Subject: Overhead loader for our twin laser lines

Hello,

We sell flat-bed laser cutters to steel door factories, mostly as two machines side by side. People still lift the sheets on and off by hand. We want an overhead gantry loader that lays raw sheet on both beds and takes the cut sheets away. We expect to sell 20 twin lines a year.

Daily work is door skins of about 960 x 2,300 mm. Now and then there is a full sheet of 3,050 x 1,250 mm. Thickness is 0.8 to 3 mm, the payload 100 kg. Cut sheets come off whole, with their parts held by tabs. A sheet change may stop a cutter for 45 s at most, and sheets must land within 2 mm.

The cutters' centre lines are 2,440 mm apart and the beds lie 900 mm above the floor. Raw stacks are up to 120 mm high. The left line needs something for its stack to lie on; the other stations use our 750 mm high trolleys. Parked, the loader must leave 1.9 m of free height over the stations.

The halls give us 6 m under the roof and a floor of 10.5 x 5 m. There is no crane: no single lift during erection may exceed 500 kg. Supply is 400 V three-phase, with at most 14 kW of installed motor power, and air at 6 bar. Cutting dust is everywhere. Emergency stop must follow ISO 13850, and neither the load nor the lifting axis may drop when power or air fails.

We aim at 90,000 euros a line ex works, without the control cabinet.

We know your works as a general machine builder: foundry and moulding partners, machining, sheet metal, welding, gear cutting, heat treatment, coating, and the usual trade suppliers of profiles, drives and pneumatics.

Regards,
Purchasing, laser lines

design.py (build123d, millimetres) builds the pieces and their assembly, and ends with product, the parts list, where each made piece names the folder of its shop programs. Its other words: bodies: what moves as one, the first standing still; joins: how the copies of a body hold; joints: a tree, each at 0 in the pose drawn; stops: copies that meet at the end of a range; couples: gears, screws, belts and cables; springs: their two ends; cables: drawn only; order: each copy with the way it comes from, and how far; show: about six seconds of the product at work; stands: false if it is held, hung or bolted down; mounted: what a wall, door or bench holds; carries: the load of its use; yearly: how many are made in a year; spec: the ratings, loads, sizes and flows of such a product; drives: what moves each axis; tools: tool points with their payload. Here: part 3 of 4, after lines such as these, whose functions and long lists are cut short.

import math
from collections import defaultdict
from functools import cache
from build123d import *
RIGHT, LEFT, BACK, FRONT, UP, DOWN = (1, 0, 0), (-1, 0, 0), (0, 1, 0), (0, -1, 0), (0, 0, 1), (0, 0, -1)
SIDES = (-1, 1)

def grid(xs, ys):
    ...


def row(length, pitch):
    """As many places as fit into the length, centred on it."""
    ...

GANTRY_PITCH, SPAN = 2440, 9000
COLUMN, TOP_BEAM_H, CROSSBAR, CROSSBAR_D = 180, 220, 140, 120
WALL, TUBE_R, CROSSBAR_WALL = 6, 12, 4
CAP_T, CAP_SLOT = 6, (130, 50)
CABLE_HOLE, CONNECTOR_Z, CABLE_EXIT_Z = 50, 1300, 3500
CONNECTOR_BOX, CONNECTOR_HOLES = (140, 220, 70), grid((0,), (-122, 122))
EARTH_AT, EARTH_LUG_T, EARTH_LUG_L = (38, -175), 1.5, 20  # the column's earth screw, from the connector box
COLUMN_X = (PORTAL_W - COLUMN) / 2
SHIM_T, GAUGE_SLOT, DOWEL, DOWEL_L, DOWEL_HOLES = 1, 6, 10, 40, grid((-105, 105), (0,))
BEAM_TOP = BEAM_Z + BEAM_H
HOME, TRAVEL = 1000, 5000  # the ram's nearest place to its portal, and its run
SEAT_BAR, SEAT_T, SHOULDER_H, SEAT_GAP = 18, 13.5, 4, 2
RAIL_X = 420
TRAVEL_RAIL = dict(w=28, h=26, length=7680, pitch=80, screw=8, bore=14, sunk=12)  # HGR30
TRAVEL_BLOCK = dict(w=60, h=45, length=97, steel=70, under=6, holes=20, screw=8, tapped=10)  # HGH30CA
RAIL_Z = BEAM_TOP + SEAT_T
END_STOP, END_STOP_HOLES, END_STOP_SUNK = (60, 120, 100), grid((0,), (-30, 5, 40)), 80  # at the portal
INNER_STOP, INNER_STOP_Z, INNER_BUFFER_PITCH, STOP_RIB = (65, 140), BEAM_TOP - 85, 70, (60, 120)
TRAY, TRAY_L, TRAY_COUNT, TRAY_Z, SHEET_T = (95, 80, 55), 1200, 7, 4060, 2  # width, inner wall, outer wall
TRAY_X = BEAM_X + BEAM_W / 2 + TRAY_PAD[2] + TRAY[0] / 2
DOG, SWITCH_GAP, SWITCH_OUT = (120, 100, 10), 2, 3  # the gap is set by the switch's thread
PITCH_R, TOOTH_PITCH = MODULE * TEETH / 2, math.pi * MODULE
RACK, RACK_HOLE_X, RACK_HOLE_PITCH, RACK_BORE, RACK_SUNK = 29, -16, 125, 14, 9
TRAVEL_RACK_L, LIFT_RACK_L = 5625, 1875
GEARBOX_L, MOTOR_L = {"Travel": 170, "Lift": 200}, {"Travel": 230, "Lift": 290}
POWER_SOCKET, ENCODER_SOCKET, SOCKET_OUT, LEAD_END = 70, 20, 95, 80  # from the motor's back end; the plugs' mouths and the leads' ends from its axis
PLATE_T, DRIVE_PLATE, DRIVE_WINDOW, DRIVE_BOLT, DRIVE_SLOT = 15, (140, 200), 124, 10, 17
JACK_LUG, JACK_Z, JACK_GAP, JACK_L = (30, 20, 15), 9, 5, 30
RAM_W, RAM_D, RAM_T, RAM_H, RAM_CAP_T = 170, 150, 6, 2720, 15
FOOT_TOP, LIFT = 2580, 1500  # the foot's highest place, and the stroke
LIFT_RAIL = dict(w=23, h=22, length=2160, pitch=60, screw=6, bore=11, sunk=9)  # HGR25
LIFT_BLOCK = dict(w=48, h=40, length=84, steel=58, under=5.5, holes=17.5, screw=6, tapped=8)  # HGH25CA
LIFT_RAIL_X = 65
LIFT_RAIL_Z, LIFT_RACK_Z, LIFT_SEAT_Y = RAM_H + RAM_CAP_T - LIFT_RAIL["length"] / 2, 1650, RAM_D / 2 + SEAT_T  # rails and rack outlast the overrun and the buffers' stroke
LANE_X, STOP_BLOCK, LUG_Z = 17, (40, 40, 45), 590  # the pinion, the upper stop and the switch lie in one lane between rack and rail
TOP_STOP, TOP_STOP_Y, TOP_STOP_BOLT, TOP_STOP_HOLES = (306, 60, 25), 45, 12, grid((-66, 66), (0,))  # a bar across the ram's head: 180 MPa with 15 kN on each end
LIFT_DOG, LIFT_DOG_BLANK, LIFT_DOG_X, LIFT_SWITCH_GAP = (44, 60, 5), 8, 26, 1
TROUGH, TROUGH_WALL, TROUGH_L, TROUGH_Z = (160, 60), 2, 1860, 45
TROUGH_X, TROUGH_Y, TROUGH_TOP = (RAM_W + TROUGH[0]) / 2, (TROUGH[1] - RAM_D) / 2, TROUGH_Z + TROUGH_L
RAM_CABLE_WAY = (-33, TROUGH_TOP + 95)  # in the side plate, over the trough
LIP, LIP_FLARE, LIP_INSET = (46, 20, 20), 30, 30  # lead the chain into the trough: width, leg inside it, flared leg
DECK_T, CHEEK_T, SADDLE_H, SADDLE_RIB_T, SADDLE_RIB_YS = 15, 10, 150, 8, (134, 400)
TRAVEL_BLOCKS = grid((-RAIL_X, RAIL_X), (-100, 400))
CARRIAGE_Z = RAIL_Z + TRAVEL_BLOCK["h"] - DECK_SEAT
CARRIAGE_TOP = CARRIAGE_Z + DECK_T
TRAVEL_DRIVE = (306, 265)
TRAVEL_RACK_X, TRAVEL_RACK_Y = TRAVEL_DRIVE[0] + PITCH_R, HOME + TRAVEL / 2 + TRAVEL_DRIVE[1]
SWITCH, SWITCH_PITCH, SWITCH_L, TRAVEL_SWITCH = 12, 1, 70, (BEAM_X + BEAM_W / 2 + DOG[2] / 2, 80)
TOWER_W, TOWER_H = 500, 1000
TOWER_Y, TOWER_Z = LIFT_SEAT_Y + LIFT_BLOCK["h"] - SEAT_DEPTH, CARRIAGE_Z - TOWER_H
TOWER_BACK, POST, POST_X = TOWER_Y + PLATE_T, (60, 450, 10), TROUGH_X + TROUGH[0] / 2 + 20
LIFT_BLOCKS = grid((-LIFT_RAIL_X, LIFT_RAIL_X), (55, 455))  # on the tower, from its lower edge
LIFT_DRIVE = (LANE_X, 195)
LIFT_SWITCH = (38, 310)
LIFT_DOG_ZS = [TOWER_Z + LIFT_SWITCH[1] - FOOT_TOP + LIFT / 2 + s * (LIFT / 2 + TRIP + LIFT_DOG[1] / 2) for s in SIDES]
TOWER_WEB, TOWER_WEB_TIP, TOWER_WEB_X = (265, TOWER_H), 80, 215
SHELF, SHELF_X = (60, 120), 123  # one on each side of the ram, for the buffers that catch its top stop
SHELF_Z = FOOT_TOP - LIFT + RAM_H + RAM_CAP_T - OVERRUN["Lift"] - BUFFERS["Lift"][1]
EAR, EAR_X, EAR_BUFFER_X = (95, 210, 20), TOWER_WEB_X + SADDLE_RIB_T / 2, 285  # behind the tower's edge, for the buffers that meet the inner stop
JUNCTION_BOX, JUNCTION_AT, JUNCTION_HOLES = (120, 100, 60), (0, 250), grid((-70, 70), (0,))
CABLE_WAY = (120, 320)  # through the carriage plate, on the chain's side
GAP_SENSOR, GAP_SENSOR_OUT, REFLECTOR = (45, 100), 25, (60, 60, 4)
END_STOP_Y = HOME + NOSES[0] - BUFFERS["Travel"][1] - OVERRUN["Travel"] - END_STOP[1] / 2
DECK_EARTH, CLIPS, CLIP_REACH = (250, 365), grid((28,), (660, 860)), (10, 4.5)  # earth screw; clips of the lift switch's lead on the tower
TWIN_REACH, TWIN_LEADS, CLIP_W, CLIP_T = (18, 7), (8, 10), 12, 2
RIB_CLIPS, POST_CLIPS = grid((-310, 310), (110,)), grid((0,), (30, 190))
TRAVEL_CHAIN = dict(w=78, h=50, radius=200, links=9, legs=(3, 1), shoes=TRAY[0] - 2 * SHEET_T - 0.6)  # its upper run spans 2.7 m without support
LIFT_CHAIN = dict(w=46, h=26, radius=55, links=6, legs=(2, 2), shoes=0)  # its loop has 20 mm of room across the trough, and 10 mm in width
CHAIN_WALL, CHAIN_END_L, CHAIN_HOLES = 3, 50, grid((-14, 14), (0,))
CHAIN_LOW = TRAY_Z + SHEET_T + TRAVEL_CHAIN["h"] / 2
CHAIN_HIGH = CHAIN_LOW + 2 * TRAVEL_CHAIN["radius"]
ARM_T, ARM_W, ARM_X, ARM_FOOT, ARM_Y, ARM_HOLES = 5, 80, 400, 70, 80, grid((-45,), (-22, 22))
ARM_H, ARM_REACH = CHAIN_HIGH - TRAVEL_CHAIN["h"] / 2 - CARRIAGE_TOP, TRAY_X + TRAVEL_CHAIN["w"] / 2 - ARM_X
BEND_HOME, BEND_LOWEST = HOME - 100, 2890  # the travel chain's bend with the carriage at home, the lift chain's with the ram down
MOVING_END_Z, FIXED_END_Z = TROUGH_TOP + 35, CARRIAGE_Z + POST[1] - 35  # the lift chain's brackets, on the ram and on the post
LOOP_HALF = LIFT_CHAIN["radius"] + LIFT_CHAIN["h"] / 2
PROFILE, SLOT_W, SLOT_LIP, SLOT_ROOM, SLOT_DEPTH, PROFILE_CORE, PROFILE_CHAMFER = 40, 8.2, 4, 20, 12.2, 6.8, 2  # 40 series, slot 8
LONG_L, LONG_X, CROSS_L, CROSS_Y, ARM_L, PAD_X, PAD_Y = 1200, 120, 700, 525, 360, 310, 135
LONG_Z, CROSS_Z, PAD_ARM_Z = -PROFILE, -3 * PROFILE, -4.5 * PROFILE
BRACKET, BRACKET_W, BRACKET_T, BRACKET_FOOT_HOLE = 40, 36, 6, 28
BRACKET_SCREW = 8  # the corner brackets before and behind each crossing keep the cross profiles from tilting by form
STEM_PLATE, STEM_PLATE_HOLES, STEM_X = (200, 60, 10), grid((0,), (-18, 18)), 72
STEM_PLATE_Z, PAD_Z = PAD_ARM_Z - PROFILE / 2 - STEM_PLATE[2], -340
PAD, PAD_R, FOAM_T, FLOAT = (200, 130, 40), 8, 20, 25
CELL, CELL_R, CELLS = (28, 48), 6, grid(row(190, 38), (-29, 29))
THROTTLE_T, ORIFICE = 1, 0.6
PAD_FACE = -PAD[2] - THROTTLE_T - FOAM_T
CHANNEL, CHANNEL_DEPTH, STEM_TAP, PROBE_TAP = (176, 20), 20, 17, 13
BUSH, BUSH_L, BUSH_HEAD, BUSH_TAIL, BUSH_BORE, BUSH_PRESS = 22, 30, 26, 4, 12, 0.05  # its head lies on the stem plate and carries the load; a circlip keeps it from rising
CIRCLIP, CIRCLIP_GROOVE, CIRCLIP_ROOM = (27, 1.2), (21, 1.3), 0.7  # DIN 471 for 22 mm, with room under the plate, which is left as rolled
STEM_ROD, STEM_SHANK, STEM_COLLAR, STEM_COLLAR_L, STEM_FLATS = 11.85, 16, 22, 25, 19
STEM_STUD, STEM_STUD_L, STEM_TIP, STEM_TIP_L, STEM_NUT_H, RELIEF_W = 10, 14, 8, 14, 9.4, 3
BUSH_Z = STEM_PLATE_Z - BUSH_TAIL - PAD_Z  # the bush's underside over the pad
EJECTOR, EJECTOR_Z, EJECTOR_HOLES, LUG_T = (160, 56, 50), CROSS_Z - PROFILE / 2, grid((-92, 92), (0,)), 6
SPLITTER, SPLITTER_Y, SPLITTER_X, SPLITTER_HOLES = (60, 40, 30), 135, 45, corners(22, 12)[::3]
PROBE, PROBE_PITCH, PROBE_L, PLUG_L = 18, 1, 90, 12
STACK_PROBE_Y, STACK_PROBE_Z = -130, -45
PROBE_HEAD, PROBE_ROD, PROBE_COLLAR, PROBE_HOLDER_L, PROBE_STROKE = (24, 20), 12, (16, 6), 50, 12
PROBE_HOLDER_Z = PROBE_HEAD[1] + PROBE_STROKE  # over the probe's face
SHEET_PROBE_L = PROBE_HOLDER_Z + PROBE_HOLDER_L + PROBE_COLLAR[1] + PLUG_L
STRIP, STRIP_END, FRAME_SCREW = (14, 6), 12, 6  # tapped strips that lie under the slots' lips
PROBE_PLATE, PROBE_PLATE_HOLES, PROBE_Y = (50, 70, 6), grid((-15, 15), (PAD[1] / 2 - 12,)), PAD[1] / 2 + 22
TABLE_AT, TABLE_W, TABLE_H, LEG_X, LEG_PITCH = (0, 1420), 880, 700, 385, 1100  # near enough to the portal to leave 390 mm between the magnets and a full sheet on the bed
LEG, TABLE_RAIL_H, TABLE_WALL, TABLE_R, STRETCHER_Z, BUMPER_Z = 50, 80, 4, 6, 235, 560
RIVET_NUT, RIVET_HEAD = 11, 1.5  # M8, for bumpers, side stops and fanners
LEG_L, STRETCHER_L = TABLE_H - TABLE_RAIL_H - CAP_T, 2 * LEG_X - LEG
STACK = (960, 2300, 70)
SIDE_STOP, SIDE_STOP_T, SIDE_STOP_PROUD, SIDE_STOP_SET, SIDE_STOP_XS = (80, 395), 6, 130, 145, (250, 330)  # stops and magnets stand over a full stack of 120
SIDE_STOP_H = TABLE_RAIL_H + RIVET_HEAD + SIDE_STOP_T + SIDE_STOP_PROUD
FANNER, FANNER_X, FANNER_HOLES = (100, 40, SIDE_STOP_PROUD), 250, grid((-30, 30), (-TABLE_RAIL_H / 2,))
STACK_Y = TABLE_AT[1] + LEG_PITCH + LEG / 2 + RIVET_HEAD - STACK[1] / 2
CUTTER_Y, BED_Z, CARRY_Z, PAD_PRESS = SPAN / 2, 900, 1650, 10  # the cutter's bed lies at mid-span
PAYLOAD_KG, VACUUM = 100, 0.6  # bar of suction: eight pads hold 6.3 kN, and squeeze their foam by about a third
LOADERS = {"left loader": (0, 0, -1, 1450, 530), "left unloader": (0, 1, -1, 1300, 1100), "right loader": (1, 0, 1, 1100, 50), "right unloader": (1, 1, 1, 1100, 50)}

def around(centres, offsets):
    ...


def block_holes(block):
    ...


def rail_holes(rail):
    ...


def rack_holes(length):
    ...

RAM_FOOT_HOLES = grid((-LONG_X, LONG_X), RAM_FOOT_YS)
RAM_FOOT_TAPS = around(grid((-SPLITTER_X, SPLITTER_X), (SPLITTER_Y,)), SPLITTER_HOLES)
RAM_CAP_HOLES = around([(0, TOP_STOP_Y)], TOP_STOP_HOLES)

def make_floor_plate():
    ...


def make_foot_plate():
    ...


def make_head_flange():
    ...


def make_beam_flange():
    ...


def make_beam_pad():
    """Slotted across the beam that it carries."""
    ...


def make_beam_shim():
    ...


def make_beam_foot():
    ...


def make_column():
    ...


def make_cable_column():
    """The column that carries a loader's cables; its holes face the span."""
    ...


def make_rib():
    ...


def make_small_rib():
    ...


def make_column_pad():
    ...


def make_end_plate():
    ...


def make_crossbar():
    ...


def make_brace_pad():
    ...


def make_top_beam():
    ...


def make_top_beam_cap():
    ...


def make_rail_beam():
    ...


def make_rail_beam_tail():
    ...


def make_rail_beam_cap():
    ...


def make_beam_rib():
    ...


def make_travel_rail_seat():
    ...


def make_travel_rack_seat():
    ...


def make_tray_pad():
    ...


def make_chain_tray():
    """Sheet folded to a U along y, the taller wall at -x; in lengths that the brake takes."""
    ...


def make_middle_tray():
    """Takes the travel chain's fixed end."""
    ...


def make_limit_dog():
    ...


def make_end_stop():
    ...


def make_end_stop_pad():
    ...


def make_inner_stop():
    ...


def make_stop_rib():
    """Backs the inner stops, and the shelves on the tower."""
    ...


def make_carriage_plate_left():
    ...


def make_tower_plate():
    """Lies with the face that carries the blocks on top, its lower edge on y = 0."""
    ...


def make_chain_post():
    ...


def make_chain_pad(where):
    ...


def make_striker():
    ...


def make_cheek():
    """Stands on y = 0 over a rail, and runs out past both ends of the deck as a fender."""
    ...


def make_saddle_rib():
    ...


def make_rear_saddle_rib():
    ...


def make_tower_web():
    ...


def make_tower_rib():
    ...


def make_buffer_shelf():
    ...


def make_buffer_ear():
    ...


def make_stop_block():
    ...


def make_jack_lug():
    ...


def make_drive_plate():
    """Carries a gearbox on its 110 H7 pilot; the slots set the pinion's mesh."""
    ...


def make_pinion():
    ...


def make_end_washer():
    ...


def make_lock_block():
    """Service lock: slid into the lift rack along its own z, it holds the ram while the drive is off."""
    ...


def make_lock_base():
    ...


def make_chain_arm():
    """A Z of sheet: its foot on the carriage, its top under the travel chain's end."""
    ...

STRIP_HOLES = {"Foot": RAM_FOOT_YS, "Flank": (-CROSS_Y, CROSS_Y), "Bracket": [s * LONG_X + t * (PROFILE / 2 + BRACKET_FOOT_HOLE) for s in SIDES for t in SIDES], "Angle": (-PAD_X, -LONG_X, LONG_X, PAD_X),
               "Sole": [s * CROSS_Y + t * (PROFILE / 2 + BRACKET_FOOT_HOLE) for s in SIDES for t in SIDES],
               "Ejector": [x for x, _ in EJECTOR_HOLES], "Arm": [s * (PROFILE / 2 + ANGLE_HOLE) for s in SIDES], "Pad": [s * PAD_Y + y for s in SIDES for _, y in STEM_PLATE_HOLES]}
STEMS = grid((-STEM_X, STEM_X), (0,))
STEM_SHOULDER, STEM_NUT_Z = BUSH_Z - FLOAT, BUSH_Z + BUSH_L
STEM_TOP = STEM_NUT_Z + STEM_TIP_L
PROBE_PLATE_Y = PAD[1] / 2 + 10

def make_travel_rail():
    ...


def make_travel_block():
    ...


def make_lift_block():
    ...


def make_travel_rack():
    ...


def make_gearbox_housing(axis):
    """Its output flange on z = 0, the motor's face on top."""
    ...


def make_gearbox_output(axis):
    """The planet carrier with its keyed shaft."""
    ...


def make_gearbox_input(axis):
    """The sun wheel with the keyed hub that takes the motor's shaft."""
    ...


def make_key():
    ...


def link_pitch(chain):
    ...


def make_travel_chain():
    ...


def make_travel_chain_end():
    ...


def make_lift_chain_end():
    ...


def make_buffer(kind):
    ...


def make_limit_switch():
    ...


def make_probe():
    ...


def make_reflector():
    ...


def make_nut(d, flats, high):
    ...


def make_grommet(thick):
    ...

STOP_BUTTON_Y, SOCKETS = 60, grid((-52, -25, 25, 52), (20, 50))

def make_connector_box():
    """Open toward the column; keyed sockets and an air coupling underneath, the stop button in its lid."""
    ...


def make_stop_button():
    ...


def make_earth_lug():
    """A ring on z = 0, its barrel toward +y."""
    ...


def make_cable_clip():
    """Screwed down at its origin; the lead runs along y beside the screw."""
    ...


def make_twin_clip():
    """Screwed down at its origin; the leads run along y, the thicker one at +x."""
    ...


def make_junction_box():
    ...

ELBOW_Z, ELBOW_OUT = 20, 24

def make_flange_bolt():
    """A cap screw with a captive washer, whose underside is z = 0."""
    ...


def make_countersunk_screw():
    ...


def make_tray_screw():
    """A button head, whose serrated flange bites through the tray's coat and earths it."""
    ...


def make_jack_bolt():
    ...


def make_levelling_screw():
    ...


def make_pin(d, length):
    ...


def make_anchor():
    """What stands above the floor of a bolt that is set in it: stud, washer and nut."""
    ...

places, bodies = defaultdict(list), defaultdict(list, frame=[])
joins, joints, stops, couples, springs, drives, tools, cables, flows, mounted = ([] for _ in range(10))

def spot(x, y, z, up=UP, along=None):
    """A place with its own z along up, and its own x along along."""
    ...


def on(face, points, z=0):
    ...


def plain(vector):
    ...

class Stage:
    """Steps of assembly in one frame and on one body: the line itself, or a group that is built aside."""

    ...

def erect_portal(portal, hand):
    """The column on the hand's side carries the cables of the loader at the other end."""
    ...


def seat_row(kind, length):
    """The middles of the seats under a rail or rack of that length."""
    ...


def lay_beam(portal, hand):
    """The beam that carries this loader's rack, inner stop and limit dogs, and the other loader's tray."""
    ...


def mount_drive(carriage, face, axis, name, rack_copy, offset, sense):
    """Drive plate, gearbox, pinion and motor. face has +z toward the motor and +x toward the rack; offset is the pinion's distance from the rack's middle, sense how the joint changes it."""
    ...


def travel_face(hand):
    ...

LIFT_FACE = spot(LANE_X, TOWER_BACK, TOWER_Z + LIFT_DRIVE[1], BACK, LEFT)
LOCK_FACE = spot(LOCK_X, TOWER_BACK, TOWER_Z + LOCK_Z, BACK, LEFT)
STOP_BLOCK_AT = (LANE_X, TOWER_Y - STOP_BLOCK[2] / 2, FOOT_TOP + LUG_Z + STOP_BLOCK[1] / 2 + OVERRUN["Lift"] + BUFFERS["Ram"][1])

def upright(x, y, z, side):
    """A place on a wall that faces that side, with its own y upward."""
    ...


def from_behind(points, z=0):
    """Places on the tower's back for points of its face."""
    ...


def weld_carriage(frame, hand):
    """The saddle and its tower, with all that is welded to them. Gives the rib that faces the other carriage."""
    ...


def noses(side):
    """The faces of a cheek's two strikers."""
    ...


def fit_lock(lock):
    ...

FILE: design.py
def hang_carriage(carriage, hand, station):
    for y in sorted({y for _, y in TRAVEL_BLOCKS}, reverse=True):
        carriage.put("Travel block", [Pos(s * RAIL_X, y, RAIL_Z) * Rot(0, 0, 180 * (y > 0)) for s in SIDES], FRONT,  # grease nipples outward
                     station + y + TRAVEL_BLOCK["length"] - (SPAN - TRAVEL_RAIL["length"]) / 2)
    frame = carriage.aside()
    rear_rib = weld_carriage(frame, hand)
    for seat in (frame.at(travel_face(hand)), frame.at(LIFT_FACE)):
        jack = seat.aside(spot(-DRIVE_PLATE[0] / 2, 0, JACK_Z, LEFT))  # sets the mesh; its nut locks it against the lug
        jack.put(f"Screw M8x{JACK_L}", Pos(0, 0, JACK_L))
        jack.put("Nut M8", Pos(0, 0, JACK_GAP + JACK_LUG[2]), DOWN, JACK_L)
        seat.fit("jack screw", jack, LEFT, 60)
    frame.put("Travel buffer", [*noses(-1), *noses(1), *[spot(hand * EAR_BUFFER_X, TOWER_BACK + EAR[2], INNER_STOP_Z + s * INNER_BUFFER_PITCH / 2, BACK) for s in SIDES]], travel=20)
    frame.put("Lift buffer", [Pos(s * SHELF_X, TOP_STOP_Y, SHELF_Z) for s in SIDES], travel=20)
    frame.put("Ram buffer", spot(*STOP_BLOCK_AT, DOWN), travel=20)
    frame.put("Lift block", [spot(x, LIFT_SEAT_Y, TOWER_Z + y, BACK) for x, y in LIFT_BLOCKS], FRONT)
    frame.screws("M6x20", from_behind(around(LIFT_BLOCKS, block_holes(LIFT_BLOCK))))
    fit_lock(frame.at(LOCK_FACE))
    facing = [spot(s * GAP_SENSOR[0], SADDLE_RIB_YS[1] + SADDLE_RIB_T / 2, CARRIAGE_TOP + GAP_SENSOR[1], BACK) for s in SIDES]
    joins.append([*frame.put("Reflector", facing[0]), rear_rib, "glue"])
    frame.put("Gap sensor", facing[1] * spot(0, 0, GAP_SENSOR_OUT, DOWN), BACK, PROBE_L)
    frame.put("Probe nut", facing[1])
    frame.put("Lift limit switch", spot(LIFT_SWITCH[0], RAM_D / 2 + LIFT_DOG[2] + LIFT_SWITCH_GAP, TOWER_Z + LIFT_SWITCH[1], BACK), travel=SWITCH_L)
    frame.put("Switch nut", from_behind([LIFT_SWITCH]))
    frame.put("Limit switch", Pos(hand * TRAVEL_SWITCH[0], TRAVEL_SWITCH[1], CARRIAGE_Z - SWITCH_OUT), travel=SWITCH_L)
    frame.put("Switch nut", Pos(hand * TRAVEL_SWITCH[0], TRAVEL_SWITCH[1], CARRIAGE_TOP), travel=SWITCH_L)
    frame.put("Plate grommet", Pos(-hand * CABLE_WAY[0], CABLE_WAY[1], CARRIAGE_TOP))
    frame.put("Junction box", Pos(*JUNCTION_AT, CARRIAGE_TOP))
    frame.screws("M6x16", on(Pos(*JUNCTION_AT, CARRIAGE_TOP), JUNCTION_HOLES, LUG_T))
    earth = Pos(-hand * DECK_EARTH[0], DECK_EARTH[1], CARRIAGE_TOP) * Rot(0, 0, 90 * hand)
    frame.put("Earth lug", earth)
    frame.screws("M6x8", [earth * Pos(0, 0, EARTH_LUG_T)])
    frame.put("Cable clip", from_behind(CLIPS))
    frame.screws("M5x8", from_behind(CLIPS, CLIP_T))
    x, z = RIB_CLIPS[hand > 0]
    twins = [spot(x, SADDLE_RIB_YS[0] + SADDLE_RIB_T / 2, CARRIAGE_TOP + z, BACK, (hand, 0, 0)),
             *on(spot(hand * (POST_X + POST[2]), TROUGH_Y, CARRIAGE_Z + POST[1] / 2, (hand, 0, 0)), [(0, hand * high) for _, high in POST_CLIPS])]
    frame.put("Twin clip", twins)
    frame.screws("M5x8", [twin * Pos(0, 0, CLIP_T) for twin in twins])
    arm = spot(-hand * ARM_X, ARM_Y, CARRIAGE_TOP, UP, (-hand, 0, 0))
    frame.put("Chain arm", arm)
    frame.screws("M8x16", on(arm, ARM_HOLES, ARM_T))
    for piece, end in (("Travel chain end", Pos(-hand * TRAY_X, ARM_Y, CARRIAGE_TOP + ARM_H)), ("Lift chain end", upright(hand * (TROUGH_X + LOOP_HALF), TROUGH_Y, FIXED_END_Z, -hand))):
        frame.put(piece, end)
        frame.screws("M5x8", on(end, CHAIN_HOLES, CHAIN_WALL))
    carriage.fit("carriage", frame, UP, TOWER_H + 100)
    carriage.screws("M8x20", on(Pos(0, 0, CARRIAGE_TOP), around(TRAVEL_BLOCKS, block_holes(TRAVEL_BLOCK))))


def hang_ram(ram, hand, foot_z, chain, bend_z):
    box, back = ram.aside(), RAM_D / 2
    foot = box.put("Ram foot", Location())
    rear = box.put("Ram face", spot(0, back - RAM_T / 2, PLATE_T, FRONT), BACK, weld=foot)
    walls = [box.put("Ram cable side" if s == hand else "Ram side", upright(s * (RAM_W - RAM_T) / 2, 0, PLATE_T, 1), (s, 0, 0), weld=foot + rear)[0] for s in SIDES]
    front = box.put("Ram face", spot(0, RAM_T / 2 - back, PLATE_T, FRONT), weld=foot + walls)
    box.put("Ram cap", Pos(0, 0, RAM_H), weld=rear + walls + front)
    box.put("Ram lug", spot(LANE_X, back, LUG_Z, BACK), weld=rear)
    box.put("Lift dog", [spot(LIFT_DOG_X, back, z, BACK) for z in LIFT_DOG_ZS], weld=rear)
    box.put("Lift rail seat", [spot(s * LIFT_RAIL_X, back, LIFT_RAIL_Z + z, BACK, (s, 0, 0)) for s in SIDES for z in seat_row("Lift rail", LIFT_RAIL["length"])], weld=rear)
    # The rails' seats are welded along both edges first; the rack's then on the webs, and from inside along the windows' edge
    box.put("Lift rack seat", [spot(LANE_X - PITCH_R + RACK_HOLE_X, back, LIFT_RACK_Z + z, BACK, LEFT) for z in seat_row("Rack", LIFT_RACK_L)], weld=rear)
    trough = box.put("Chain trough", Pos(hand * TROUGH_X, TROUGH_Y, TROUGH_Z + TROUGH_L / 2), (hand, 0, 0), weld=[walls[hand > 0]])
    far, side = TROUGH_X + TROUGH[0] / 2, TROUGH[1] / 2 - TROUGH_WALL
    lips = [spot(hand * (far - TROUGH_WALL), TROUGH_Y, TROUGH_TOP, (-hand, 0, 0), UP), *[spot(hand * (far - LIP_INSET), TROUGH_Y + s * side, TROUGH_TOP, (0, -s, 0), UP) for s in SIDES]]
    box.put("Trough lip", lips, UP, weld=trough)
    box.put("Ram chain pad", upright(hand * RAM_W / 2, TROUGH_Y, MOVING_END_Z, hand), weld=[walls[hand > 0]])
    rails = [spot(s * LIFT_RAIL_X, LIFT_SEAT_Y, LIFT_RAIL_Z, BACK) for s in SIDES]
    box.put("Lift rail", rails)
    box.screws("M6x20", [p for rail in rails for p in on(rail, rail_holes(LIFT_RAIL), LIFT_RAIL["h"] - LIFT_RAIL["sunk"])])
    place = spot(LANE_X - PITCH_R, LIFT_SEAT_Y, LIFT_RACK_Z, BACK)
    rack_copy = box.put("Lift rack", place)
    box.screws("M8x30", on(place * Pos(RACK_HOLE_X, 0), rack_holes(LIFT_RACK_L), RACK - RACK_SUNK))
    box.at(Pos(0, 0, bend_z - foot_z), chain).put("Lift chain", spot(hand * TROUGH_X, TROUGH_Y, 0, LEFT, FRONT), UP, foot_z + TROUGH_TOP - bend_z + 2 * LIFT_CHAIN["radius"])
    end = upright(hand * (TROUGH_X - LOOP_HALF), TROUGH_Y, MOVING_END_Z, hand)
    box.put("Lift chain end", end)
    box.screws("M5x8", on(end, CHAIN_HOLES, CHAIN_WALL))
    box.put("Wall grommet", upright(hand * RAM_W / 2, *RAM_CABLE_WAY, hand))
    box.put("Air manifold", Pos(hand * SPLITTER_X, SPLITTER_Y, PLATE_T))
    box.put("Signal splitter", Pos(-hand * SPLITTER_X, SPLITTER_Y, PLATE_T))
    box.put("Screw M5x20", on(Pos(0, 0, PLATE_T), RAM_FOOT_TAPS, 10))
    box.put("Stack probe", Pos(0, STACK_PROBE_Y, STACK_PROBE_Z), DOWN, 100)
    box.put("Probe nut", Pos(0, STACK_PROBE_Y, PLATE_T))
    ram.fit("ram", box, DOWN, foot_z + RAM_H + RAM_CAP_T - TOWER_Z + 40)
    ram.put("Top stop", Pos(0, TOP_STOP_Y, RAM_H + RAM_CAP_T))
    ram.screws("M12x40", on(Pos(0, 0, RAM_H + RAM_CAP_T), RAM_CAP_HOLES, TOP_STOP[2]))
    return rack_copy[0]


def slide_in_strip(stage, kind, mouth, outward, way, length):
    """A nut strip, pushed in along way to the middle of a slot whose mouth lies at that point. Gives the places of its screws in the mouth."""
    face = spot(*mouth, outward, tuple(Vector(way).cross(Vector(outward))))
    stage.put(f"{kind} nut strip", face * Pos(0, 0, -SLOT_LIP - STRIP[1]), way, length / 2 + max(STRIP_HOLES[kind]) + 2 * STRIP_END)
    return on(face, grid((0,), STRIP_HOLES[kind]))


def hang_pad(frame, name, place, probe):
    """A stem plate under an arm, and the pad that floats on its two stems."""
    site = frame.at(place)
    holder = site.aside(Pos(0, 0, STEM_PLATE_Z))
    carrier = holder.put("Stem plate", Location())
    bushes = holder.put("Stem bush", on(Location(), STEMS, -BUSH_TAIL), travel=40)
    holder.put("Bush circlip", on(Location(), STEMS, -CIRCLIP_ROOM - CIRCLIP[1]), DOWN, 10)
    joins.extend([bush, carrier[0], "press"] for bush in bushes)
    site.fit("stem plate", holder, DOWN, 40)
    site.screws("M6x20", on(spot(0, 0, STEM_PLATE_Z, DOWN), STEM_PLATE_HOLES))
    pad = site.aside(Pos(0, 0, PAD_Z), name)
    block = pad.put("Probe pad body" if probe else "Pad body", Location())
    throttle = pad.put("Throttle plate", Pos(0, 0, -PAD[2] - THROTTLE_T), DOWN)
    foam = pad.put("Pad foam", Pos(0, 0, PAD_FACE), DOWN)
    joins.extend([[*throttle, *block, "glue"], [*foam, *throttle, "glue"]])
    pad.put("Hose elbow", Rot(0, 0, 90))
    stems = pad.put("Stem", on(Location(), STEMS), travel=20)
    coils = pad.put("Stem spring", on(Location(), STEMS, STEM_COLLAR_L), travel=STEM_TOP)
    if probe:
        pad.put("Probe plate", Pos(0, PROBE_PLATE_Y, 0))
        pad.screws("M6x16", on(Location(), PROBE_PLATE_HOLES, PROBE_PLATE[2]))
        rod, sleeve = pad.at(body=f"{name} probe").copy("Double sheet probe", Pos(0, PROBE_Y, PAD_FACE)), pad.copy("Probe holder", Pos(0, PROBE_Y, PAD_FACE + PROBE_HOLDER_Z))
        pad.step([rod, sleeve], pad.way(DOWN), 70)
        pad.put("Probe nut", Pos(0, PROBE_Y, PROBE_PLATE[2]))
        for depth, bore in ((PAD[2] - CHANNEL_DEPTH / 2, 5), (-PAD_FACE - 3, ORIFICE - 0.1)):  # to the channel's end, and on into a cell; it is suction, given as a pressure
            flows.append({"of": "air", "bar": VACUUM, "in": pad.point(0, ELBOW_OUT - 6, ELBOW_Z), "out": pad.point(*CELLS[0], -depth), "bore": bore})
    site.fit("pad", pad, DOWN, BUSH_L + STEM_TIP_L + 10)
    nuts = site.at(Pos(0, 0, PAD_Z), name).put("Stem nut", on(Location(), STEMS, STEM_NUT_Z), travel=250)
    joints.append({"name": name, "type": "slide", "on": frame.body, "moves": name, "at": pad.point(0, 0, BUSH_Z), "axis": list(UP), "range": [0, FLOAT]})
    stops.extend([{"joint": name, "at": 0, "between": [nuts[0], bushes[0]]}, {"joint": name, "at": FLOAT, "between": [stems[0], bushes[0]]}])
    springs.extend({"copy": coil, "from": [name, pad.point(x, y, STEM_COLLAR_L)], "to": [frame.body, pad.point(x, y, BUSH_Z)]} for coil, (x, y) in zip(coils, STEMS))
    if probe:
        joints.append({"name": f"{name} probe", "type": "slide", "on": name, "moves": f"{name} probe", "at": pad.point(0, PROBE_Y, 0), "axis": list(UP), "range": [0, PROBE_STROKE]})
        stops.extend({"joint": f"{name} probe", "at": at, "between": [rod, sleeve]} for at in (0, PROBE_STROKE))


PADS = [(sx, sy, t) for sy in SIDES for sx in SIDES for t in SIDES]  # side, end, and before or behind the cross profile
PROBE_PAD = (1, 1, -1)


def pad_place(sx, sy, t):
    """A pad's own +y looks toward its cross profile."""
    return Pos(sx * PAD_X, sy * CROSS_Y + t * PAD_Y, 0) * Rot(0, 0, 90 + 90 * t)


def hang_gripper(ram, name):
    half, low, top, seated = PROFILE / 2, CROSS_Z - PROFILE, CROSS_Z + PROFILE, lambda spots: [p * Pos(0, 0, BRACKET_T) for p in spots]
    for sx in SIDES:
        spine = ram.aside(Pos(sx * LONG_X, 0, 0))
        spine.put("Long profile", spot(0, 0, LONG_Z, FRONT))
        slide_in_strip(spine, "Foot", (0, 0, 0), UP, BACK, LONG_L)
        slide_in_strip(spine, "Sole", (0, 0, top), DOWN, BACK, LONG_L)
        for t in SIDES:
            flank = slide_in_strip(spine, "Flank", (t * half, 0, LONG_Z - half), (t, 0, 0), BACK, LONG_L)
            spine.put("Corner bracket", [spot(t * half, s * CROSS_Y, top, UP, (t, 0, 0)) for s in SIDES], (t, 0, 0))
            spine.screws(f"M{BRACKET_SCREW}x16", seated(flank))
        ram.fit("long profile", spine, DOWN, 100)
    ram.bolt_round("M6x25", on(Pos(0, 0, PLATE_T), RAM_FOOT_HOLES), 40)
    for s in SIDES:
        beam = ram.aside(Pos(0, s * CROSS_Y, 0))
        beam.put("Cross profile", spot(0, 0, CROSS_Z, RIGHT))
        feet = slide_in_strip(beam, "Bracket", (0, 0, top), UP, RIGHT, CROSS_L)
        flanks = [p for t in SIDES for p in slide_in_strip(beam, "Angle", (0, t * half, CROSS_Z + half), (0, t, 0), RIGHT, CROSS_L)]
        slide_in_strip(beam, "Ejector", (0, -s * half, EJECTOR_Z), (0, -s, 0), RIGHT, CROSS_L)
        ejector = spot(0, -s * half, EJECTOR_Z, (0, -s, 0))
        beam.put("Ejector", ejector)
        beam.screws("M6x16", on(ejector, EJECTOR_HOLES, LUG_T))
        for sx in SIDES:
            arm = beam.aside(Pos(sx * PAD_X, 0, 0))
            arm.put("Pad arm", spot(0, 0, PAD_ARM_Z, FRONT))
            slide_in_strip(arm, "Pad", (0, 0, PAD_ARM_Z - half), DOWN, BACK, ARM_L)
            heels = slide_in_strip(arm, "Arm", (0, 0, low), UP, BACK, ARM_L)
            arm.put("Arm angle", [spot(0, t * half, low, UP, (t, 0, 0)) for t in SIDES])
            arm.screws("M6x16", seated(heels))
            beam.fit("pad arm", arm, DOWN, 100)
        keepers = {t: [spot(sx * LONG_X, t * half, top, DOWN, (0, t, 0)) for sx in SIDES] for t in SIDES}  # their feet lie under the long profiles
        for t, spots in keepers.items():
            beam.put("Corner bracket", spots, (0, t, 0))
        beam.screws(f"M{BRACKET_SCREW}x16", seated(flanks))
        ram.fit("cross profile", beam, DOWN, 100)
        soles = [p * Pos(BRACKET_FOOT_HOLE, 0, BRACKET_T) for spots in keepers.values() for p in spots]
        ram.at(Pos(0, s * CROSS_Y, 0)).bolt_round(f"M{BRACKET_SCREW}x16", seated(feet) + soles)
    for k, pad in enumerate(PADS, 1):
        hang_pad(ram, f"{name} pad {k}", pad_place(*pad), pad == PROBE_PAD)


def lay(d, finish, *legs):
    """A cable along straight legs with round corners. Each leg is (stage, points); a point's fourth figure is its corner's radius, three diameters if left out."""
    path = [(stage.body, Vector(stage.point(*p[:3])), p[3] if len(p) > 3 else 3 * d) for stage, points in legs for p in points]
    ways = [(b[1] - a[1]).normalized() for a, b in zip(path, path[1:])]
    through = [(path[0][0], path[0][1], ways[0])]
    for (body, corner, radius), before, after in zip(path[1:], ways, ways[1:]):
        half = math.radians(before.get_angle(after)) / 2
        lead = radius * math.tan(half)
        through.append((body, corner - before * lead, before))
        if radius > 50:
            through.append((body, corner + (after - before).normalized() * (radius / math.cos(half) - radius), (before + after).normalized()))
        through.append((body, corner + after * lead, after))
    through.append((path[-1][0], path[-1][1], ways[-1]))
    kept = [p for p, q in zip(through, through[1:]) if (q[1] - p[1]).length > 1] + through[-1:]
    cables.append({"d": d, "finish": finish, "through": [[body, [round(v, 1) for v in point], plain(way)] for body, point, way in kept]})

POWER, SIGNAL, EARTH, AIR, CHAIN = "orange rubber", "black rubber", "#7fb52a plastic", "#2a6fd0 plastic", "black plastic"
# The seven lines through a travel chain: diameter, look, lane in the chain, place in the column's bundle, and where it crosses the carriage
TRUNK = {"air": (10, AIR, -28, (-13, 7), 152), "travel power": (10, POWER, -16.5, (0, 7), 165), "travel encoder": (6, SIGNAL, -7, (13, 7), 177), "signal": (8, SIGNAL, 2, (-13, -7), 222),
         "lift encoder": (6, SIGNAL, 10.5, (0, -7), 313), "lift power": (11, POWER, 20.5, (13, -7), 326), "earth": (5, EARTH, 30.5, (0, -17), DECK_EARTH[1])}


def wire_carriage(portal, carriage, ram, bend, loop, hand):
    """From the connector box up the column, along the tray and through the travel chain; then to motors, switches and the lift chain."""
    h, c, face, deck, r = hand, -hand, SPAN - COLUMN / 2, CARRIAGE_TOP + 8, TRAVEL_CHAIN["radius"]
    box_top, box_floor = CARRIAGE_TOP + JUNCTION_BOX[2], CONNECTOR_Z - CONNECTOR_BOX[1] / 2 + 3

    def trunk(line, *rest):
        d, finish, lane, (a, b), y = TRUNK[line]
        x, lane = c * (COLUMN_X + a), c * (TRAY_X + lane)
        lay(d, finish, (portal, [(x, face - 42 - b, box_floor), (x, face - 42 - b, CONNECTOR_Z + b), (x, SPAN - b, CONNECTOR_Z + b), (x, SPAN - b, CABLE_EXIT_Z - b), (x, face - 110 + b, CABLE_EXIT_Z - b),
                                 (x, face - 110 + b, CABLE_EXIT_Z + 100), (lane, face - 110, TRAY_Z - 100), (lane, face - 110, CHAIN_LOW)]),
            (bend, [(lane, -r, CHAIN_LOW, r), (lane, -r, CHAIN_HIGH, r)]), (carriage, [(lane, y, CHAIN_HIGH), (c * 340, y, CHAIN_HIGH)]), *rest)

    def up_the_post(side, z):
        """From that height on the deck through one side of the twin clips; the hose crosses over the cable."""
        out, high = TWIN_REACH
        rib, post = (h * (RIB_CLIPS[1][0] + side * out), SADDLE_RIB_YS[0] + SADDLE_RIB_T / 2 + high), (h * (POST_X + POST[2] + high), TROUGH_Y + side * out)
        over = CARRIAGE_TOP + SADDLE_H + 35 + 10 * side
        return carriage, [(*rib, z), (*rib, over), (*post, over), (*post, FIXED_END_Z + 90)]

    def down_the_ram(y, x):
        outer, inner, r = h * (TROUGH_X + LIFT_CHAIN["radius"]), h * (TROUGH_X - LIFT_CHAIN["radius"]), LIFT_CHAIN["radius"]
        over = RAM_CABLE_WAY[1] + 5
        return ((carriage, [(outer, y, FIXED_END_Z + 90)]), (loop, [(outer, y, -r, r), (inner, y, -r, r)]),
                (ram, [(inner, y, over, 30), (inner - h * 60, y, over, 30), (inner - h * 60, y, 400), (x / 2, 20, 250), (x / 2, 20, 110), (x, SPLITTER_Y, 110), (x, SPLITTER_Y, PLATE_T + SPLITTER[2])]))

    for line, back, x in (("travel power", POWER_SOCKET, 160), ("travel encoder", ENCODER_SOCKET, 140)):
        y, z = TRUNK[line][4], CARRIAGE_TOP + PLATE_T + GEARBOX_L["Travel"] + MOTOR_L["Travel"] - back
        trunk(line, (carriage, [(c * 340, y, deck), (h * x, y, deck), (h * x, y, z), (h * x, TRAVEL_DRIVE[1], z), (h * (TRAVEL_DRIVE[0] - LEAD_END), TRAVEL_DRIVE[1], z)]))
    for line, back in (("lift power", POWER_SOCKET), ("lift encoder", ENCODER_SOCKET)):
        y, end, z, x = TRUNK[line][4], TOWER_BACK + PLATE_T + GEARBOX_L["Lift"] + MOTOR_L["Lift"] - back, TOWER_Z + LIFT_DRIVE[1] + LEAD_END, c * (CABLE_WAY[0] + 5)
        trunk(line, (carriage, [(c * 340, y, deck + 35), (x, y, deck + 35), (x, y, z + 215), (LANE_X, end, z + 115), (LANE_X, end, z)]))
    trunk("air", (carriage, [(c * 340, TRUNK["air"][4], deck)]), up_the_post(1, deck), *down_the_ram(TROUGH_Y + 9, h * SPLITTER_X))
    y = TRUNK["signal"][4]
    trunk("signal", (carriage, [(c * 340, y, deck + 25), (c * JUNCTION_BOX[0] / 2, y, deck + 25)]))
    lay(8, SIGNAL, (carriage, [(h * JUNCTION_BOX[0] / 2, y, deck + 25), (h * 110, y, deck + 25), (h * 110, TRUNK["air"][4], deck + 25)]), up_the_post(-1, deck + 25), *down_the_ram(TROUGH_Y - 2, c * SPLITTER_X))
    x, y, z = h * TRAVEL_SWITCH[0], TRAVEL_SWITCH[1], CARRIAGE_Z - SWITCH_OUT + SWITCH_L + PLUG_L
    over, rib = CARRIAGE_TOP + SADDLE_H + 5, SADDLE_RIB_YS[0]
    lay(5, SIGNAL, (carriage, [(x, y, z), (x, y, over), (x, rib, over), (h * POST_X, rib, over), (h * 30, JUNCTION_AT[1], over), (h * 30, JUNCTION_AT[1], box_top)]))
    x, y, z = GAP_SENSOR[0], JUNCTION_AT[1] + 35, CARRIAGE_TOP + GAP_SENSOR[1]
    lay(5, SIGNAL, (carriage, [(x, SADDLE_RIB_YS[1] + SADDLE_RIB_T / 2 + GAP_SENSOR_OUT - PROBE_L, z), (x, y, z), (x, y, box_top)]))
    x, y, z = c * (CABLE_WAY[0] - 10), RAM_D / 2 + LIFT_DOG[2] + LIFT_SWITCH_GAP + SWITCH_L + PLUG_L, TOWER_Z + LIFT_SWITCH[1]
    clipped = [(CLIPS[0][0] + CLIP_REACH[0], TOWER_BACK + CLIP_REACH[1], TOWER_Z + high) for high in (CLIPS[0][1] - 25, CLIPS[1][1] + 25)]
    lane, behind = LIFT_SWITCH[0], TOWER_BACK + TOWER_WEB_TIP + 8
    lay(5, SIGNAL, (carriage, [(lane, y, z), (lane, behind, z), (lane, behind, SHELF_Z + 40), *clipped, (x, CABLE_WAY[1], CARRIAGE_Z - 60), (x, CABLE_WAY[1], box_top + 35), (c * 30, JUNCTION_AT[1], box_top + 35), (c * 30, JUNCTION_AT[1], box_top)]))
    trunk("earth", (carriage, [(c * x, DECK_EARTH[1], CARRIAGE_TOP + 3.5) for x in (340, DECK_EARTH[0] + EARTH_LUG_L)]))
    lay(5, EARTH, (portal, [(c * COLUMN_X + EARTH_AT[0], face - 3.5, CONNECTOR_Z + z) for z in (EARTH_AT[1] + EARTH_LUG_L, -CONNECTOR_BOX[1] / 2)]))
    x, y = c * COLUMN_X, face - CONNECTOR_BOX[2] + 30
    lay(5, SIGNAL, (portal, [(x, y, CONNECTOR_Z + STOP_BUTTON_Y), (x, y + 22, CONNECTOR_Z + STOP_BUTTON_Y), (x + 45, y + 22, CONNECTOR_Z + STOP_BUTTON_Y), (x + 45, y + 22, box_floor)]))

    pitch, (low, high) = link_pitch(TRAVEL_CHAIN), TRAVEL_CHAIN["legs"]
    for x in (c * TRAY_X + s * (TRAVEL_CHAIN["w"] - TRAVEL_CHAIN["h"]) / 2 for s in SIDES):
        lay(TRAVEL_CHAIN["h"] - 2, CHAIN, (portal, [(x, (SPAN - CHAIN_END_L) / 2, CHAIN_LOW)]), (bend, [(x, low * pitch + TRAVEL_CHAIN["h"] / 2, CHAIN_LOW)]))
        lay(TRAVEL_CHAIN["h"] - 2, CHAIN, (bend, [(x, high * pitch + TRAVEL_CHAIN["h"] / 2, CHAIN_HIGH)]), (carriage, [(x, ARM_Y - CHAIN_END_L / 2, CHAIN_HIGH)]))
    leg = LIFT_CHAIN["legs"][0] * link_pitch(LIFT_CHAIN) + LIFT_CHAIN["h"] / 2
    for y in (TROUGH_Y + s * LIFT_CHAIN["w"] / 4 for s in SIDES):
        for stage, side, z in ((carriage, 1, FIXED_END_Z), (ram, -1, MOVING_END_Z)):
            x = h * (TROUGH_X + side * LIFT_CHAIN["radius"])
            lay(LIFT_CHAIN["h"] - 4, CHAIN, (stage, [(x, y, z - CHAIN_END_L / 2)]), (loop, [(x, y, leg)]))


def wire_gripper(ram, name, hand):
    """Air and signal to both ejectors, a hose from each to one pad of every arm, and the leads of the two probes and the pressure switch."""
    rear, mid, port_y = SPLITTER_Y + SPLITTER[1] / 2, PLATE_T + SPLITTER[2] / 2, CROSS_Y - (PROFILE + EJECTOR[2]) / 2
    for s in SIDES:
        for d, finish, x in ((8, AIR, hand * SPLITTER_X + 8 * s), (5, SIGNAL, -hand * SPLITTER_X + 8 * s)):
            lay(d, finish, (ram, [(x, rear, mid), (x, rear + 50, mid), (x, rear + 50, LONG_Z), (x, s * port_y, LONG_Z), (x, s * port_y, EJECTOR_Z + EJECTOR[1] / 2)]))
    lay(5, SIGNAL, (ram, [(s * (SPLITTER_X - SPLITTER[0] / 2), SPLITTER_Y, mid) for s in SIDES]))
    x = -hand * (RAM_W / 2 + 15)
    lay(5, SIGNAL, (ram, [(0, STACK_PROBE_Y, STACK_PROBE_Z + PROBE_L), (0, STACK_PROBE_Y, 80), (x, STACK_PROBE_Y, 80), (x, SPLITTER_Y, 80), (x, SPLITTER_Y, mid), (-hand * (SPLITTER_X + SPLITTER[0] / 2), SPLITTER_Y, mid)]))
    for k, (sx, sy, t) in enumerate(PADS, 1):
        pad, end, low = ram.at(pad_place(sx, sy, t) * Pos(0, 0, PAD_Z), f"{name} pad {k}"), sx * t, EJECTOR_Z - 90
        if end == sy:
            x, run = sx * 60, [(sx * 130, sy * port_y, low)]
        else:  # to the ejector at the other end, tied under a long profile
            x, lane, tied = sx * 30, sx * LONG_X + 6 * sy, LONG_Z - PROFILE - 5
            run = [(lane, sy * (port_y - 50), low), (lane, sy * (port_y - 170), tied), (lane, end * (port_y - 220), tied), (x, end * (port_y - 70), low)]
        lay(8, "clear plastic", (pad, [(0, ELBOW_OUT - 5, ELBOW_Z), (0, ELBOW_OUT + 28, ELBOW_Z), (end * 120, ELBOW_OUT + 28, ELBOW_Z)]),
            (ram, [*run, (x, end * port_y, low), (x, end * port_y, EJECTOR_Z - EJECTOR[1] / 2)]))
        if (sx, sy, t) == PROBE_PAD:
            x, top = -hand * SPLITTER_X, PAD_FACE + SHEET_PROBE_L
            lay(5, SIGNAL, (pad.at(body=f"{pad.body} probe"), [(0, PROBE_Y, top), (0, PROBE_Y, top + 25), (-110, PROBE_Y - 60, top + 25)]), (ram, [(x, rear + 110, EJECTOR_Z), (x, rear + 110, mid), (x, rear, mid)]))


def roll_chain(stage, joint, ratio, span, **words):
    """A chain's bend rolls on by half of what its moving end travels."""
    joints.append({"name": stage.body, "moves": stage.body, "range": sorted(ratio * v for v in span), **words})
    couples.append({"follows": stage.body, "drive": joint, "ratio": ratio, "cable": True})


def install_loader(portal, name, hand, station, drop, travel_rack):
    foot_z, bend_z = FOOT_TOP - drop, BEND_LOWEST + (LIFT - drop) / 2
    carriage = portal.at(Pos(0, station, 0), f"{name} carriage")
    ram = carriage.at(Pos(0, 0, foot_z), f"{name} ram")
    bend, loop = portal.at(Pos(0, BEND_HOME + (station - HOME) / 2, 0), f"{name} travel chain"), carriage.at(Pos(0, 0, bend_z), f"{name} lift chain")
    travel, lift = [HOME - station, HOME + TRAVEL - station], [drop - LIFT, drop]
    # The runs of a gantry's two carriages overlap over the cutter: the controller lets one in at a time
    joints.append({"name": f"{name} travel", "type": "slide", "on": "frame", "moves": carriage.body, "at": carriage.point(0, 0, RAIL_Z), "axis": carriage.way(BACK), "range": travel})
    joints.append({"name": f"{name} lift", "type": "slide", "on": carriage.body, "moves": ram.body, "at": carriage.point(0, LIFT_SEAT_Y, TOWER_Z + LIFT_DRIVE[1]), "axis": list(UP), "range": lift})
    if name == "left loader":
        joints[-1]["after"] = {f"{name} travel": CUTTER_Y - station}  # over the stack the stroke ends on the top sheet
    roll_chain(bend, f"{name} travel", 0.5, travel, type="slide", on="frame", at=bend.point(-hand * TRAY_X, 0, CHAIN_LOW), axis=bend.way(BACK), lifts_off=True)  # it only lies in its tray
    bracket = carriage.point(hand * (TROUGH_X + LIFT_CHAIN["radius"]), TROUGH_Y + LIFT_CHAIN["w"] / 4, FIXED_END_Z - CHAIN_END_L / 2)
    roll_chain(loop, f"{name} lift", -0.5, lift, type="cord", on=carriage.body, at=bracket, axis=list(DOWN))  # it hangs on its own links, clear of the trough's walls

    bend.put("Travel chain", Pos(-hand * TRAY_X, 0, CHAIN_LOW + TRAVEL_CHAIN["radius"]), UP, 120)
    end = Pos(-hand * TRAY_X, SPAN / 2, TRAY_Z + SHEET_T)
    portal.put("Travel chain end", end, travel=100)
    portal.put("Screw M5x10", on(end, CHAIN_HOLES, CHAIN_WALL), travel=100)
    portal.put("Nut M5", on(spot(-hand * TRAY_X, SPAN / 2, TRAY_Z, DOWN), CHAIN_HOLES), travel=20)
    hang_carriage(carriage, hand, station)
    for s in SIDES:
        stop = Pos(s * RAIL_X, END_STOP_Y, BEAM_TOP + SEAT_BAR)
        portal.put("End stop", stop)
        portal.put("Screw M8x35", on(stop, END_STOP_HOLES, END_STOP[2] - END_STOP_SUNK), travel=100)
    mount_drive(carriage, travel_face(hand), "Travel", name, travel_rack, hand * (station + TRAVEL_DRIVE[1] - TRAVEL_RACK_Y), hand)
    lift_rack = hang_ram(ram, hand, foot_z, loop.body, bend_z)
    mount_drive(carriage, LIFT_FACE, "Lift", name, lift_rack, TOWER_Z + LIFT_DRIVE[1] - foot_z - LIFT_RACK_Z, -1)
    hang_gripper(ram, name)
    wire_carriage(portal, carriage, ram, bend, loop, hand)
    wire_gripper(ram, name, hand)
    tools.append({"on": f"Ram foot-{len(places['Ram foot'])}", "at": ram.point(0, 0, PAD_Z + PAD_FACE), "payload_kg": PAYLOAD_KG})


def set_rivet_nuts(table, spots, into):
    """Gives the places on their heads."""
    joins.extend([nut, into, "crimp"] for nut in table.put("Rivet nut", spots, travel=20))
    return [place * Pos(0, 0, RIVET_HEAD) for place in spots]


def set_table(line):
    table, rail_z = line.aside(Pos(*TABLE_AT, 0)), TABLE_H - TABLE_RAIL_H / 2
    sides = table.put("Table side rail", [Pos(s * LEG_X, 0, rail_z) for s in SIDES])
    bearers = table.put("Table bearer", [Pos(0, y, rail_z) for y in row(1.5 * LEG_PITCH, LEG_PITCH / 2)], UP, 100, weld=sides)
    ends = [table.put(piece, Pos(0, s * LEG_PITCH, rail_z), (0, s, 0), weld=sides)[0] for s, piece in zip(SIDES, ("Table end rail", "Table far rail"))]
    for k, end in zip(SIDES, ends):
        table.put("Table rail cap", [spot(s * (TABLE_W / 2 - CAP_T), k * LEG_PITCH, rail_z, (s, 0, 0)) for s in SIDES], weld=[end])
    legs = {(s, k): table.put("Table front leg" if k < 0 else "Table leg", Pos(s * LEG_X, k * LEG_PITCH, CAP_T + LEG_L / 2), DOWN, weld=[ends[k > 0] if k else sides[s > 0]])[0] for s in SIDES for k in (-1, 0, 1)}
    for k in (-1, 0, 1):
        table.put("Table stretcher", Pos(0, k * LEG_PITCH, STRETCHER_Z), DOWN, 300, weld=[legs[s, k] for s in SIDES])
    for s, k in grid(SIDES, SIDES):
        table.put("Table tie", Pos(s * LEG_X, k * LEG_PITCH / 2, STRETCHER_Z), (s, 0, 0), weld=[legs[s, 0], legs[s, k]])
    for (s, k), leg in legs.items():
        mounted.extend(table.put("Table foot", Pos(s * LEG_X, k * LEG_PITCH, 0), DOWN, weld=[leg]))  # the floor bears the feet, and its two pins keep them from shifting
    for s in SIDES:
        seat = spot(s * LEG_X, -LEG_PITCH - LEG / 2, BUMPER_Z, FRONT)
        table.put("Table buffer", set_rivet_nuts(table, [seat], legs[s, -1]), travel=20)
    for s, bearer in zip(SIDES, bearers[::2]):
        heads = set_rivet_nuts(table, [spot(x, s * LEG_PITCH / 2, TABLE_H - TABLE_RAIL_H, DOWN) for x in SIDE_STOP_XS], bearer)
        table.put("Side stop", Pos(STACK[0] / 2, s * LEG_PITCH / 2, TABLE_H + SIDE_STOP_PROUD - SIDE_STOP_H), DOWN, SIDE_STOP_H + 10)
        table.screws("M8x20", [head * Pos(0, 0, SIDE_STOP_T) for head in heads])
        heads = set_rivet_nuts(table, [spot(s * FANNER_X + x, LEG_PITCH + LEG / 2, TABLE_H + z, BACK) for x, z in FANNER_HOLES], ends[1])
        table.put("Sheet fanner", Pos(s * FANNER_X, LEG_PITCH + LEG / 2 + RIVET_HEAD, TABLE_H), BACK)
        table.screws("M8x20", [head * Pos(0, 0, LUG_T) for head in heads])
    mounted.extend(line.put("Floor pin", [Pos(TABLE_AT[0] + s * LEG_X, TABLE_AT[1] + s * LEG_PITCH, 0) for s in SIDES]))  # drawn above the floor only
    line.fit("table", table, UP, 100)
    stack = line.put("Sheet stack", Pos(TABLE_AT[0], STACK_Y, TABLE_H), travel=150)
    joins.extend([stack[0], rail, "rests"] for rail in sides + ends + bearers)


def build_line():
    line = Stage()
    portals = {name: line.at(Pos(gantry * GANTRY_PITCH, end * SPAN, 0) * Rot(0, 0, 180 * end)) for name, (gantry, end, *_) in LOADERS.items()}
    for name, (_, _, hand, _, _) in LOADERS.items():
        erect_portal(portals[name], hand)
    racks = {name: lay_beam(portals[name], hand) for name, (_, _, hand, _, _) in LOADERS.items()}
    for name, (_, _, hand, station, drop) in LOADERS.items():
        install_loader(portals[name], name, hand, station, drop, racks[name])
    set_table(line)
    return line.steps


def pose(loading, unloading, press=0):
    """Joint values for the loaders and the unloaders, each given as (the ram's distance from its portal, the pads' height)."""
    values = {f"left loader pad {k}": press for k in range(1, len(PADS) + 1)}
    for name, (_, end, _, station, drop) in LOADERS.items():
        distance, height = unloading if end else loading
        values |= {f"{name} travel": distance - station, f"{name} lift": height - (FOOT_TOP - drop + PAD_Z + PAD_FACE)}
    return values


def work_cycle():
    """The unloaders take the cut sheets off the beds while the loaders fetch the next from the stack and lay them there."""
    stack_y, stack_z = STACK_Y, TABLE_H + STACK[2]
    moves = [(pose((stack_y, CARRY_Z), (CUTTER_Y, CARRY_Z)), 1), (pose((stack_y, stack_z), (CUTTER_Y, BED_Z)), 0.7), (pose((stack_y, stack_z - PAD_PRESS), (CUTTER_Y, BED_Z), PAD_PRESS), 0.2),
             (pose((stack_y, stack_z), (CUTTER_Y, BED_Z)), 0.2), (pose((stack_y, CARRY_Z), (CUTTER_Y, CARRY_Z)), 0.7), (pose((CUTTER_Y, CARRY_Z), (stack_y, CARRY_Z)), 1.2),
             (pose((CUTTER_Y, BED_Z), (stack_y, stack_z)), 0.7), (pose((CUTTER_Y, CARRY_Z), (stack_y, CARRY_Z)), 0.6)]
    return [{"move": move, "seconds": seconds} for move, seconds in [*moves, (dict.fromkeys(moves[0][0], 0), 1)]]


order = build_line()

if __name__ == "__main__":
    assembly = Compound(children=[
        *[at * make_floor_plate() for at in places["Floor plate"]],  # Floor plate
        *[at * make_anchor() for at in places["Anchor"]],  # Anchor
        *[at * make_levelling_screw() for at in places["Levelling screw"]],  # Levelling screw
        *[at * make_nut(16, 24, 14.8) for at in places["Nut M16"]],  # Nut M16
        *[at * make_cable_column() for at in places["Cable column"]],  # Cable column
        *[at * make_foot_plate() for at in places["Foot plate"]],  # Foot plate
        *[at * make_head_flange() for at in places["Head flange"]],  # Head flange
        *[at * make_rib() for at in places["Rib"]],  # Rib
        *[at * make_column_pad() for at in places["Column pad"]],  # Column pad
        *[at * make_flange_bolt() for at in places["Flange bolt"]],  # Flange bolt
        *[at * make_grommet(WALL) for at in places["Wall grommet"]],  # Wall grommet
        *[at * make_connector_box() for at in places["Connector box"]],  # Connector box
        *[at * make_earth_lug() for at in places["Earth lug"]],  # Earth lug
        *[at * make_stop_button() for at in places["Stop button"]],  # Stop button
        *[at * make_column() for at in places["Column"]],  # Column
        *[at * make_top_beam() for at in places["Top beam"]],  # Top beam
        *[at * make_top_beam_cap() for at in places["Top beam cap"]],  # Top beam cap
        *[at * make_beam_flange() for at in places["Beam flange"]],  # Beam flange
        *[at * make_beam_pad() for at in places["Beam pad"]],  # Beam pad
        *[at * make_small_rib() for at in places["Small rib"]],  # Small rib
        *[at * make_crossbar() for at in places["Crossbar"]],  # Crossbar
        *[at * make_end_plate() for at in places["End plate"]],  # End plate
        *[at * make_brace_pad() for at in places["Brace pad"]],  # Brace pad
        *[at * make_rail_beam() for at in places["Rail beam"]],  # Rail beam
        *[at * make_rail_beam_tail() for at in places["Rail beam tail"]],  # Rail beam tail
        *[at * make_rail_beam_cap() for at in places["Rail beam cap"]],  # Rail beam cap
        *[at * make_beam_foot() for at in places["Beam foot"]],  # Beam foot
        *[at * make_beam_rib() for at in places["Beam rib"]],  # Beam rib
        *[at * make_end_stop_pad() for at in places["End stop pad"]],  # End stop pad
        *[at * make_travel_rail_seat() for at in places["Travel rail seat"]],  # Travel rail seat
        *[at * make_travel_rack_seat() for at in places["Travel rack seat"]],  # Travel rack seat
        *[at * make_inner_stop() for at in places["Inner stop"]],  # Inner stop
        *[at * make_stop_rib() for at in places["Inner stop rib"]],  # Inner stop rib
        *[at * make_tray_pad() for at in places["Tray pad"]],  # Tray pad
        *[at * make_limit_dog() for at in places["Limit dog"]],  # Limit dog
        *[at * make_beam_shim() for at in places["Beam shim"]],  # Beam shim
        *[at * make_pin(DOWEL, DOWEL_L) for at in places["Beam dowel"]],  # Beam dowel
        *[at * make_travel_rail() for at in places["Travel rail"]],  # Travel rail
        *[at * make_travel_rack() for at in places["Travel rack"]],  # Travel rack
        *[at * make_chain_tray() for at in places["Chain tray"]],  # Chain tray
        *[at * make_middle_tray() for at in places["Middle tray"]],  # Middle tray
        *[at * make_tray_screw() for at in places["Tray screw"]],  # Tray screw
        *[at * make_travel_chain() for at in places["Travel chain"]],  # Travel chain
        *[at * make_travel_chain_end() for at in places["Travel chain end"]],  # Travel chain end
        *[at * make_nut(5, 8, 4.7) for at in places["Nut M5"]],  # Nut M5
        *[at * make_travel_block() for at in places["Travel block"]],  # Travel block
        *[at * make_carriage_plate_left() for at in places["Carriage plate left"]],  # Carriage plate left
        *[at * make_tower_plate() for at in places["Tower plate"]],  # Tower plate
        *[at * make_tower_web() for at in places["Tower web"]],  # Tower web
        *[at * make_tower_rib() for at in places["Tower rib"]],  # Tower rib
        *[at * make_buffer_ear() for at in places["Buffer ear"]],  # Buffer ear
        *[at * make_cheek() for at in places["Cheek"]],  # Cheek
        *[at * make_saddle_rib() for at in places["Saddle rib"]],  # Saddle rib
        *[at * make_rear_saddle_rib() for at in places["Rear saddle rib"]],  # Rear saddle rib
        *[at * make_buffer_shelf() for at in places["Buffer shelf"]],  # Buffer shelf
        *[at * make_stop_rib() for at in places["Shelf rib"]],  # Shelf rib
        *[at * make_stop_block() for at in places["Stop block"]],  # Stop block
        *[at * make_chain_post() for at in places["Chain post"]],  # Chain post
        *[at * make_chain_pad("Post") for at in places["Post chain pad"]],  # Post chain pad
        *[at * make_striker() for at in places["Striker"]],  # Striker
        *[at * make_jack_lug() for at in places["Jack lug"]],  # Jack lug
        *[at * make_nut(8, 13, 6.8) for at in places["Nut M8"]],  # Nut M8
        *[at * make_buffer("Travel") for at in places["Travel buffer"]],  # Travel buffer
        *[at * make_buffer("Lift") for at in places["Lift buffer"]],  # Lift buffer
        *[at * make_buffer("Ram") for at in places["Ram buffer"]],  # Ram buffer
        *[at * make_lift_block() for at in places["Lift block"]],  # Lift block
        *[at * make_lock_block() for at in places["Lock block"]],  # Lock block
        *[at * make_lock_base() for at in places["Lock base"]],  # Lock base
        *[at * make_jack_bolt() for at in places["Lock jack bolt"]],  # Lock jack bolt
        *[at * make_reflector() for at in places["Reflector"]],  # Reflector
        *[at * make_probe() for at in places["Gap sensor"]],  # Gap sensor
        *[at * make_limit_switch() for at in places["Lift limit switch"]],  # Lift limit switch
        *[at * make_limit_switch() for at in places["Limit switch"]],  # Limit switch
        *[at * make_nut(12, 17, 4) for at in places["Switch nut"]],  # Switch nut
        *[at * make_grommet(DECK_T) for at in places["Plate grommet"]],  # Plate grommet
        *[at * make_junction_box() for at in places["Junction box"]],  # Junction box
        *[at * make_cable_clip() for at in places["Cable clip"]],  # Cable clip
        *[at * make_twin_clip() for at in places["Twin clip"]],  # Twin clip
        *[at * make_chain_arm() for at in places["Chain arm"]],  # Chain arm
        *[at * make_lift_chain_end() for at in places["Lift chain end"]],  # Lift chain end
        *[at * make_end_stop() for at in places["End stop"]],  # End stop
        *[at * make_gearbox_housing("Travel") for at in places["Travel gearbox"]],  # Travel gearbox
        *[at * make_gearbox_output("Travel") for at in places["Travel gearbox output"]],  # Travel gearbox output
        *[at * make_gearbox_input("Travel") for at in places["Travel gearbox input"]],  # Travel gearbox input
        *[at * make_drive_plate() for at in places["Drive plate"]],  # Drive plate
        *[at * make_key() for at in places["Key"]],  # Key
        *[at * make_pinion() for at in places["Pinion"]],  # Pinion
        *[at * make_end_washer() for at in places["End washer"]],  # End washer
        *[at * make_countersunk_screw() for at in places["End screw"]],  # End screw
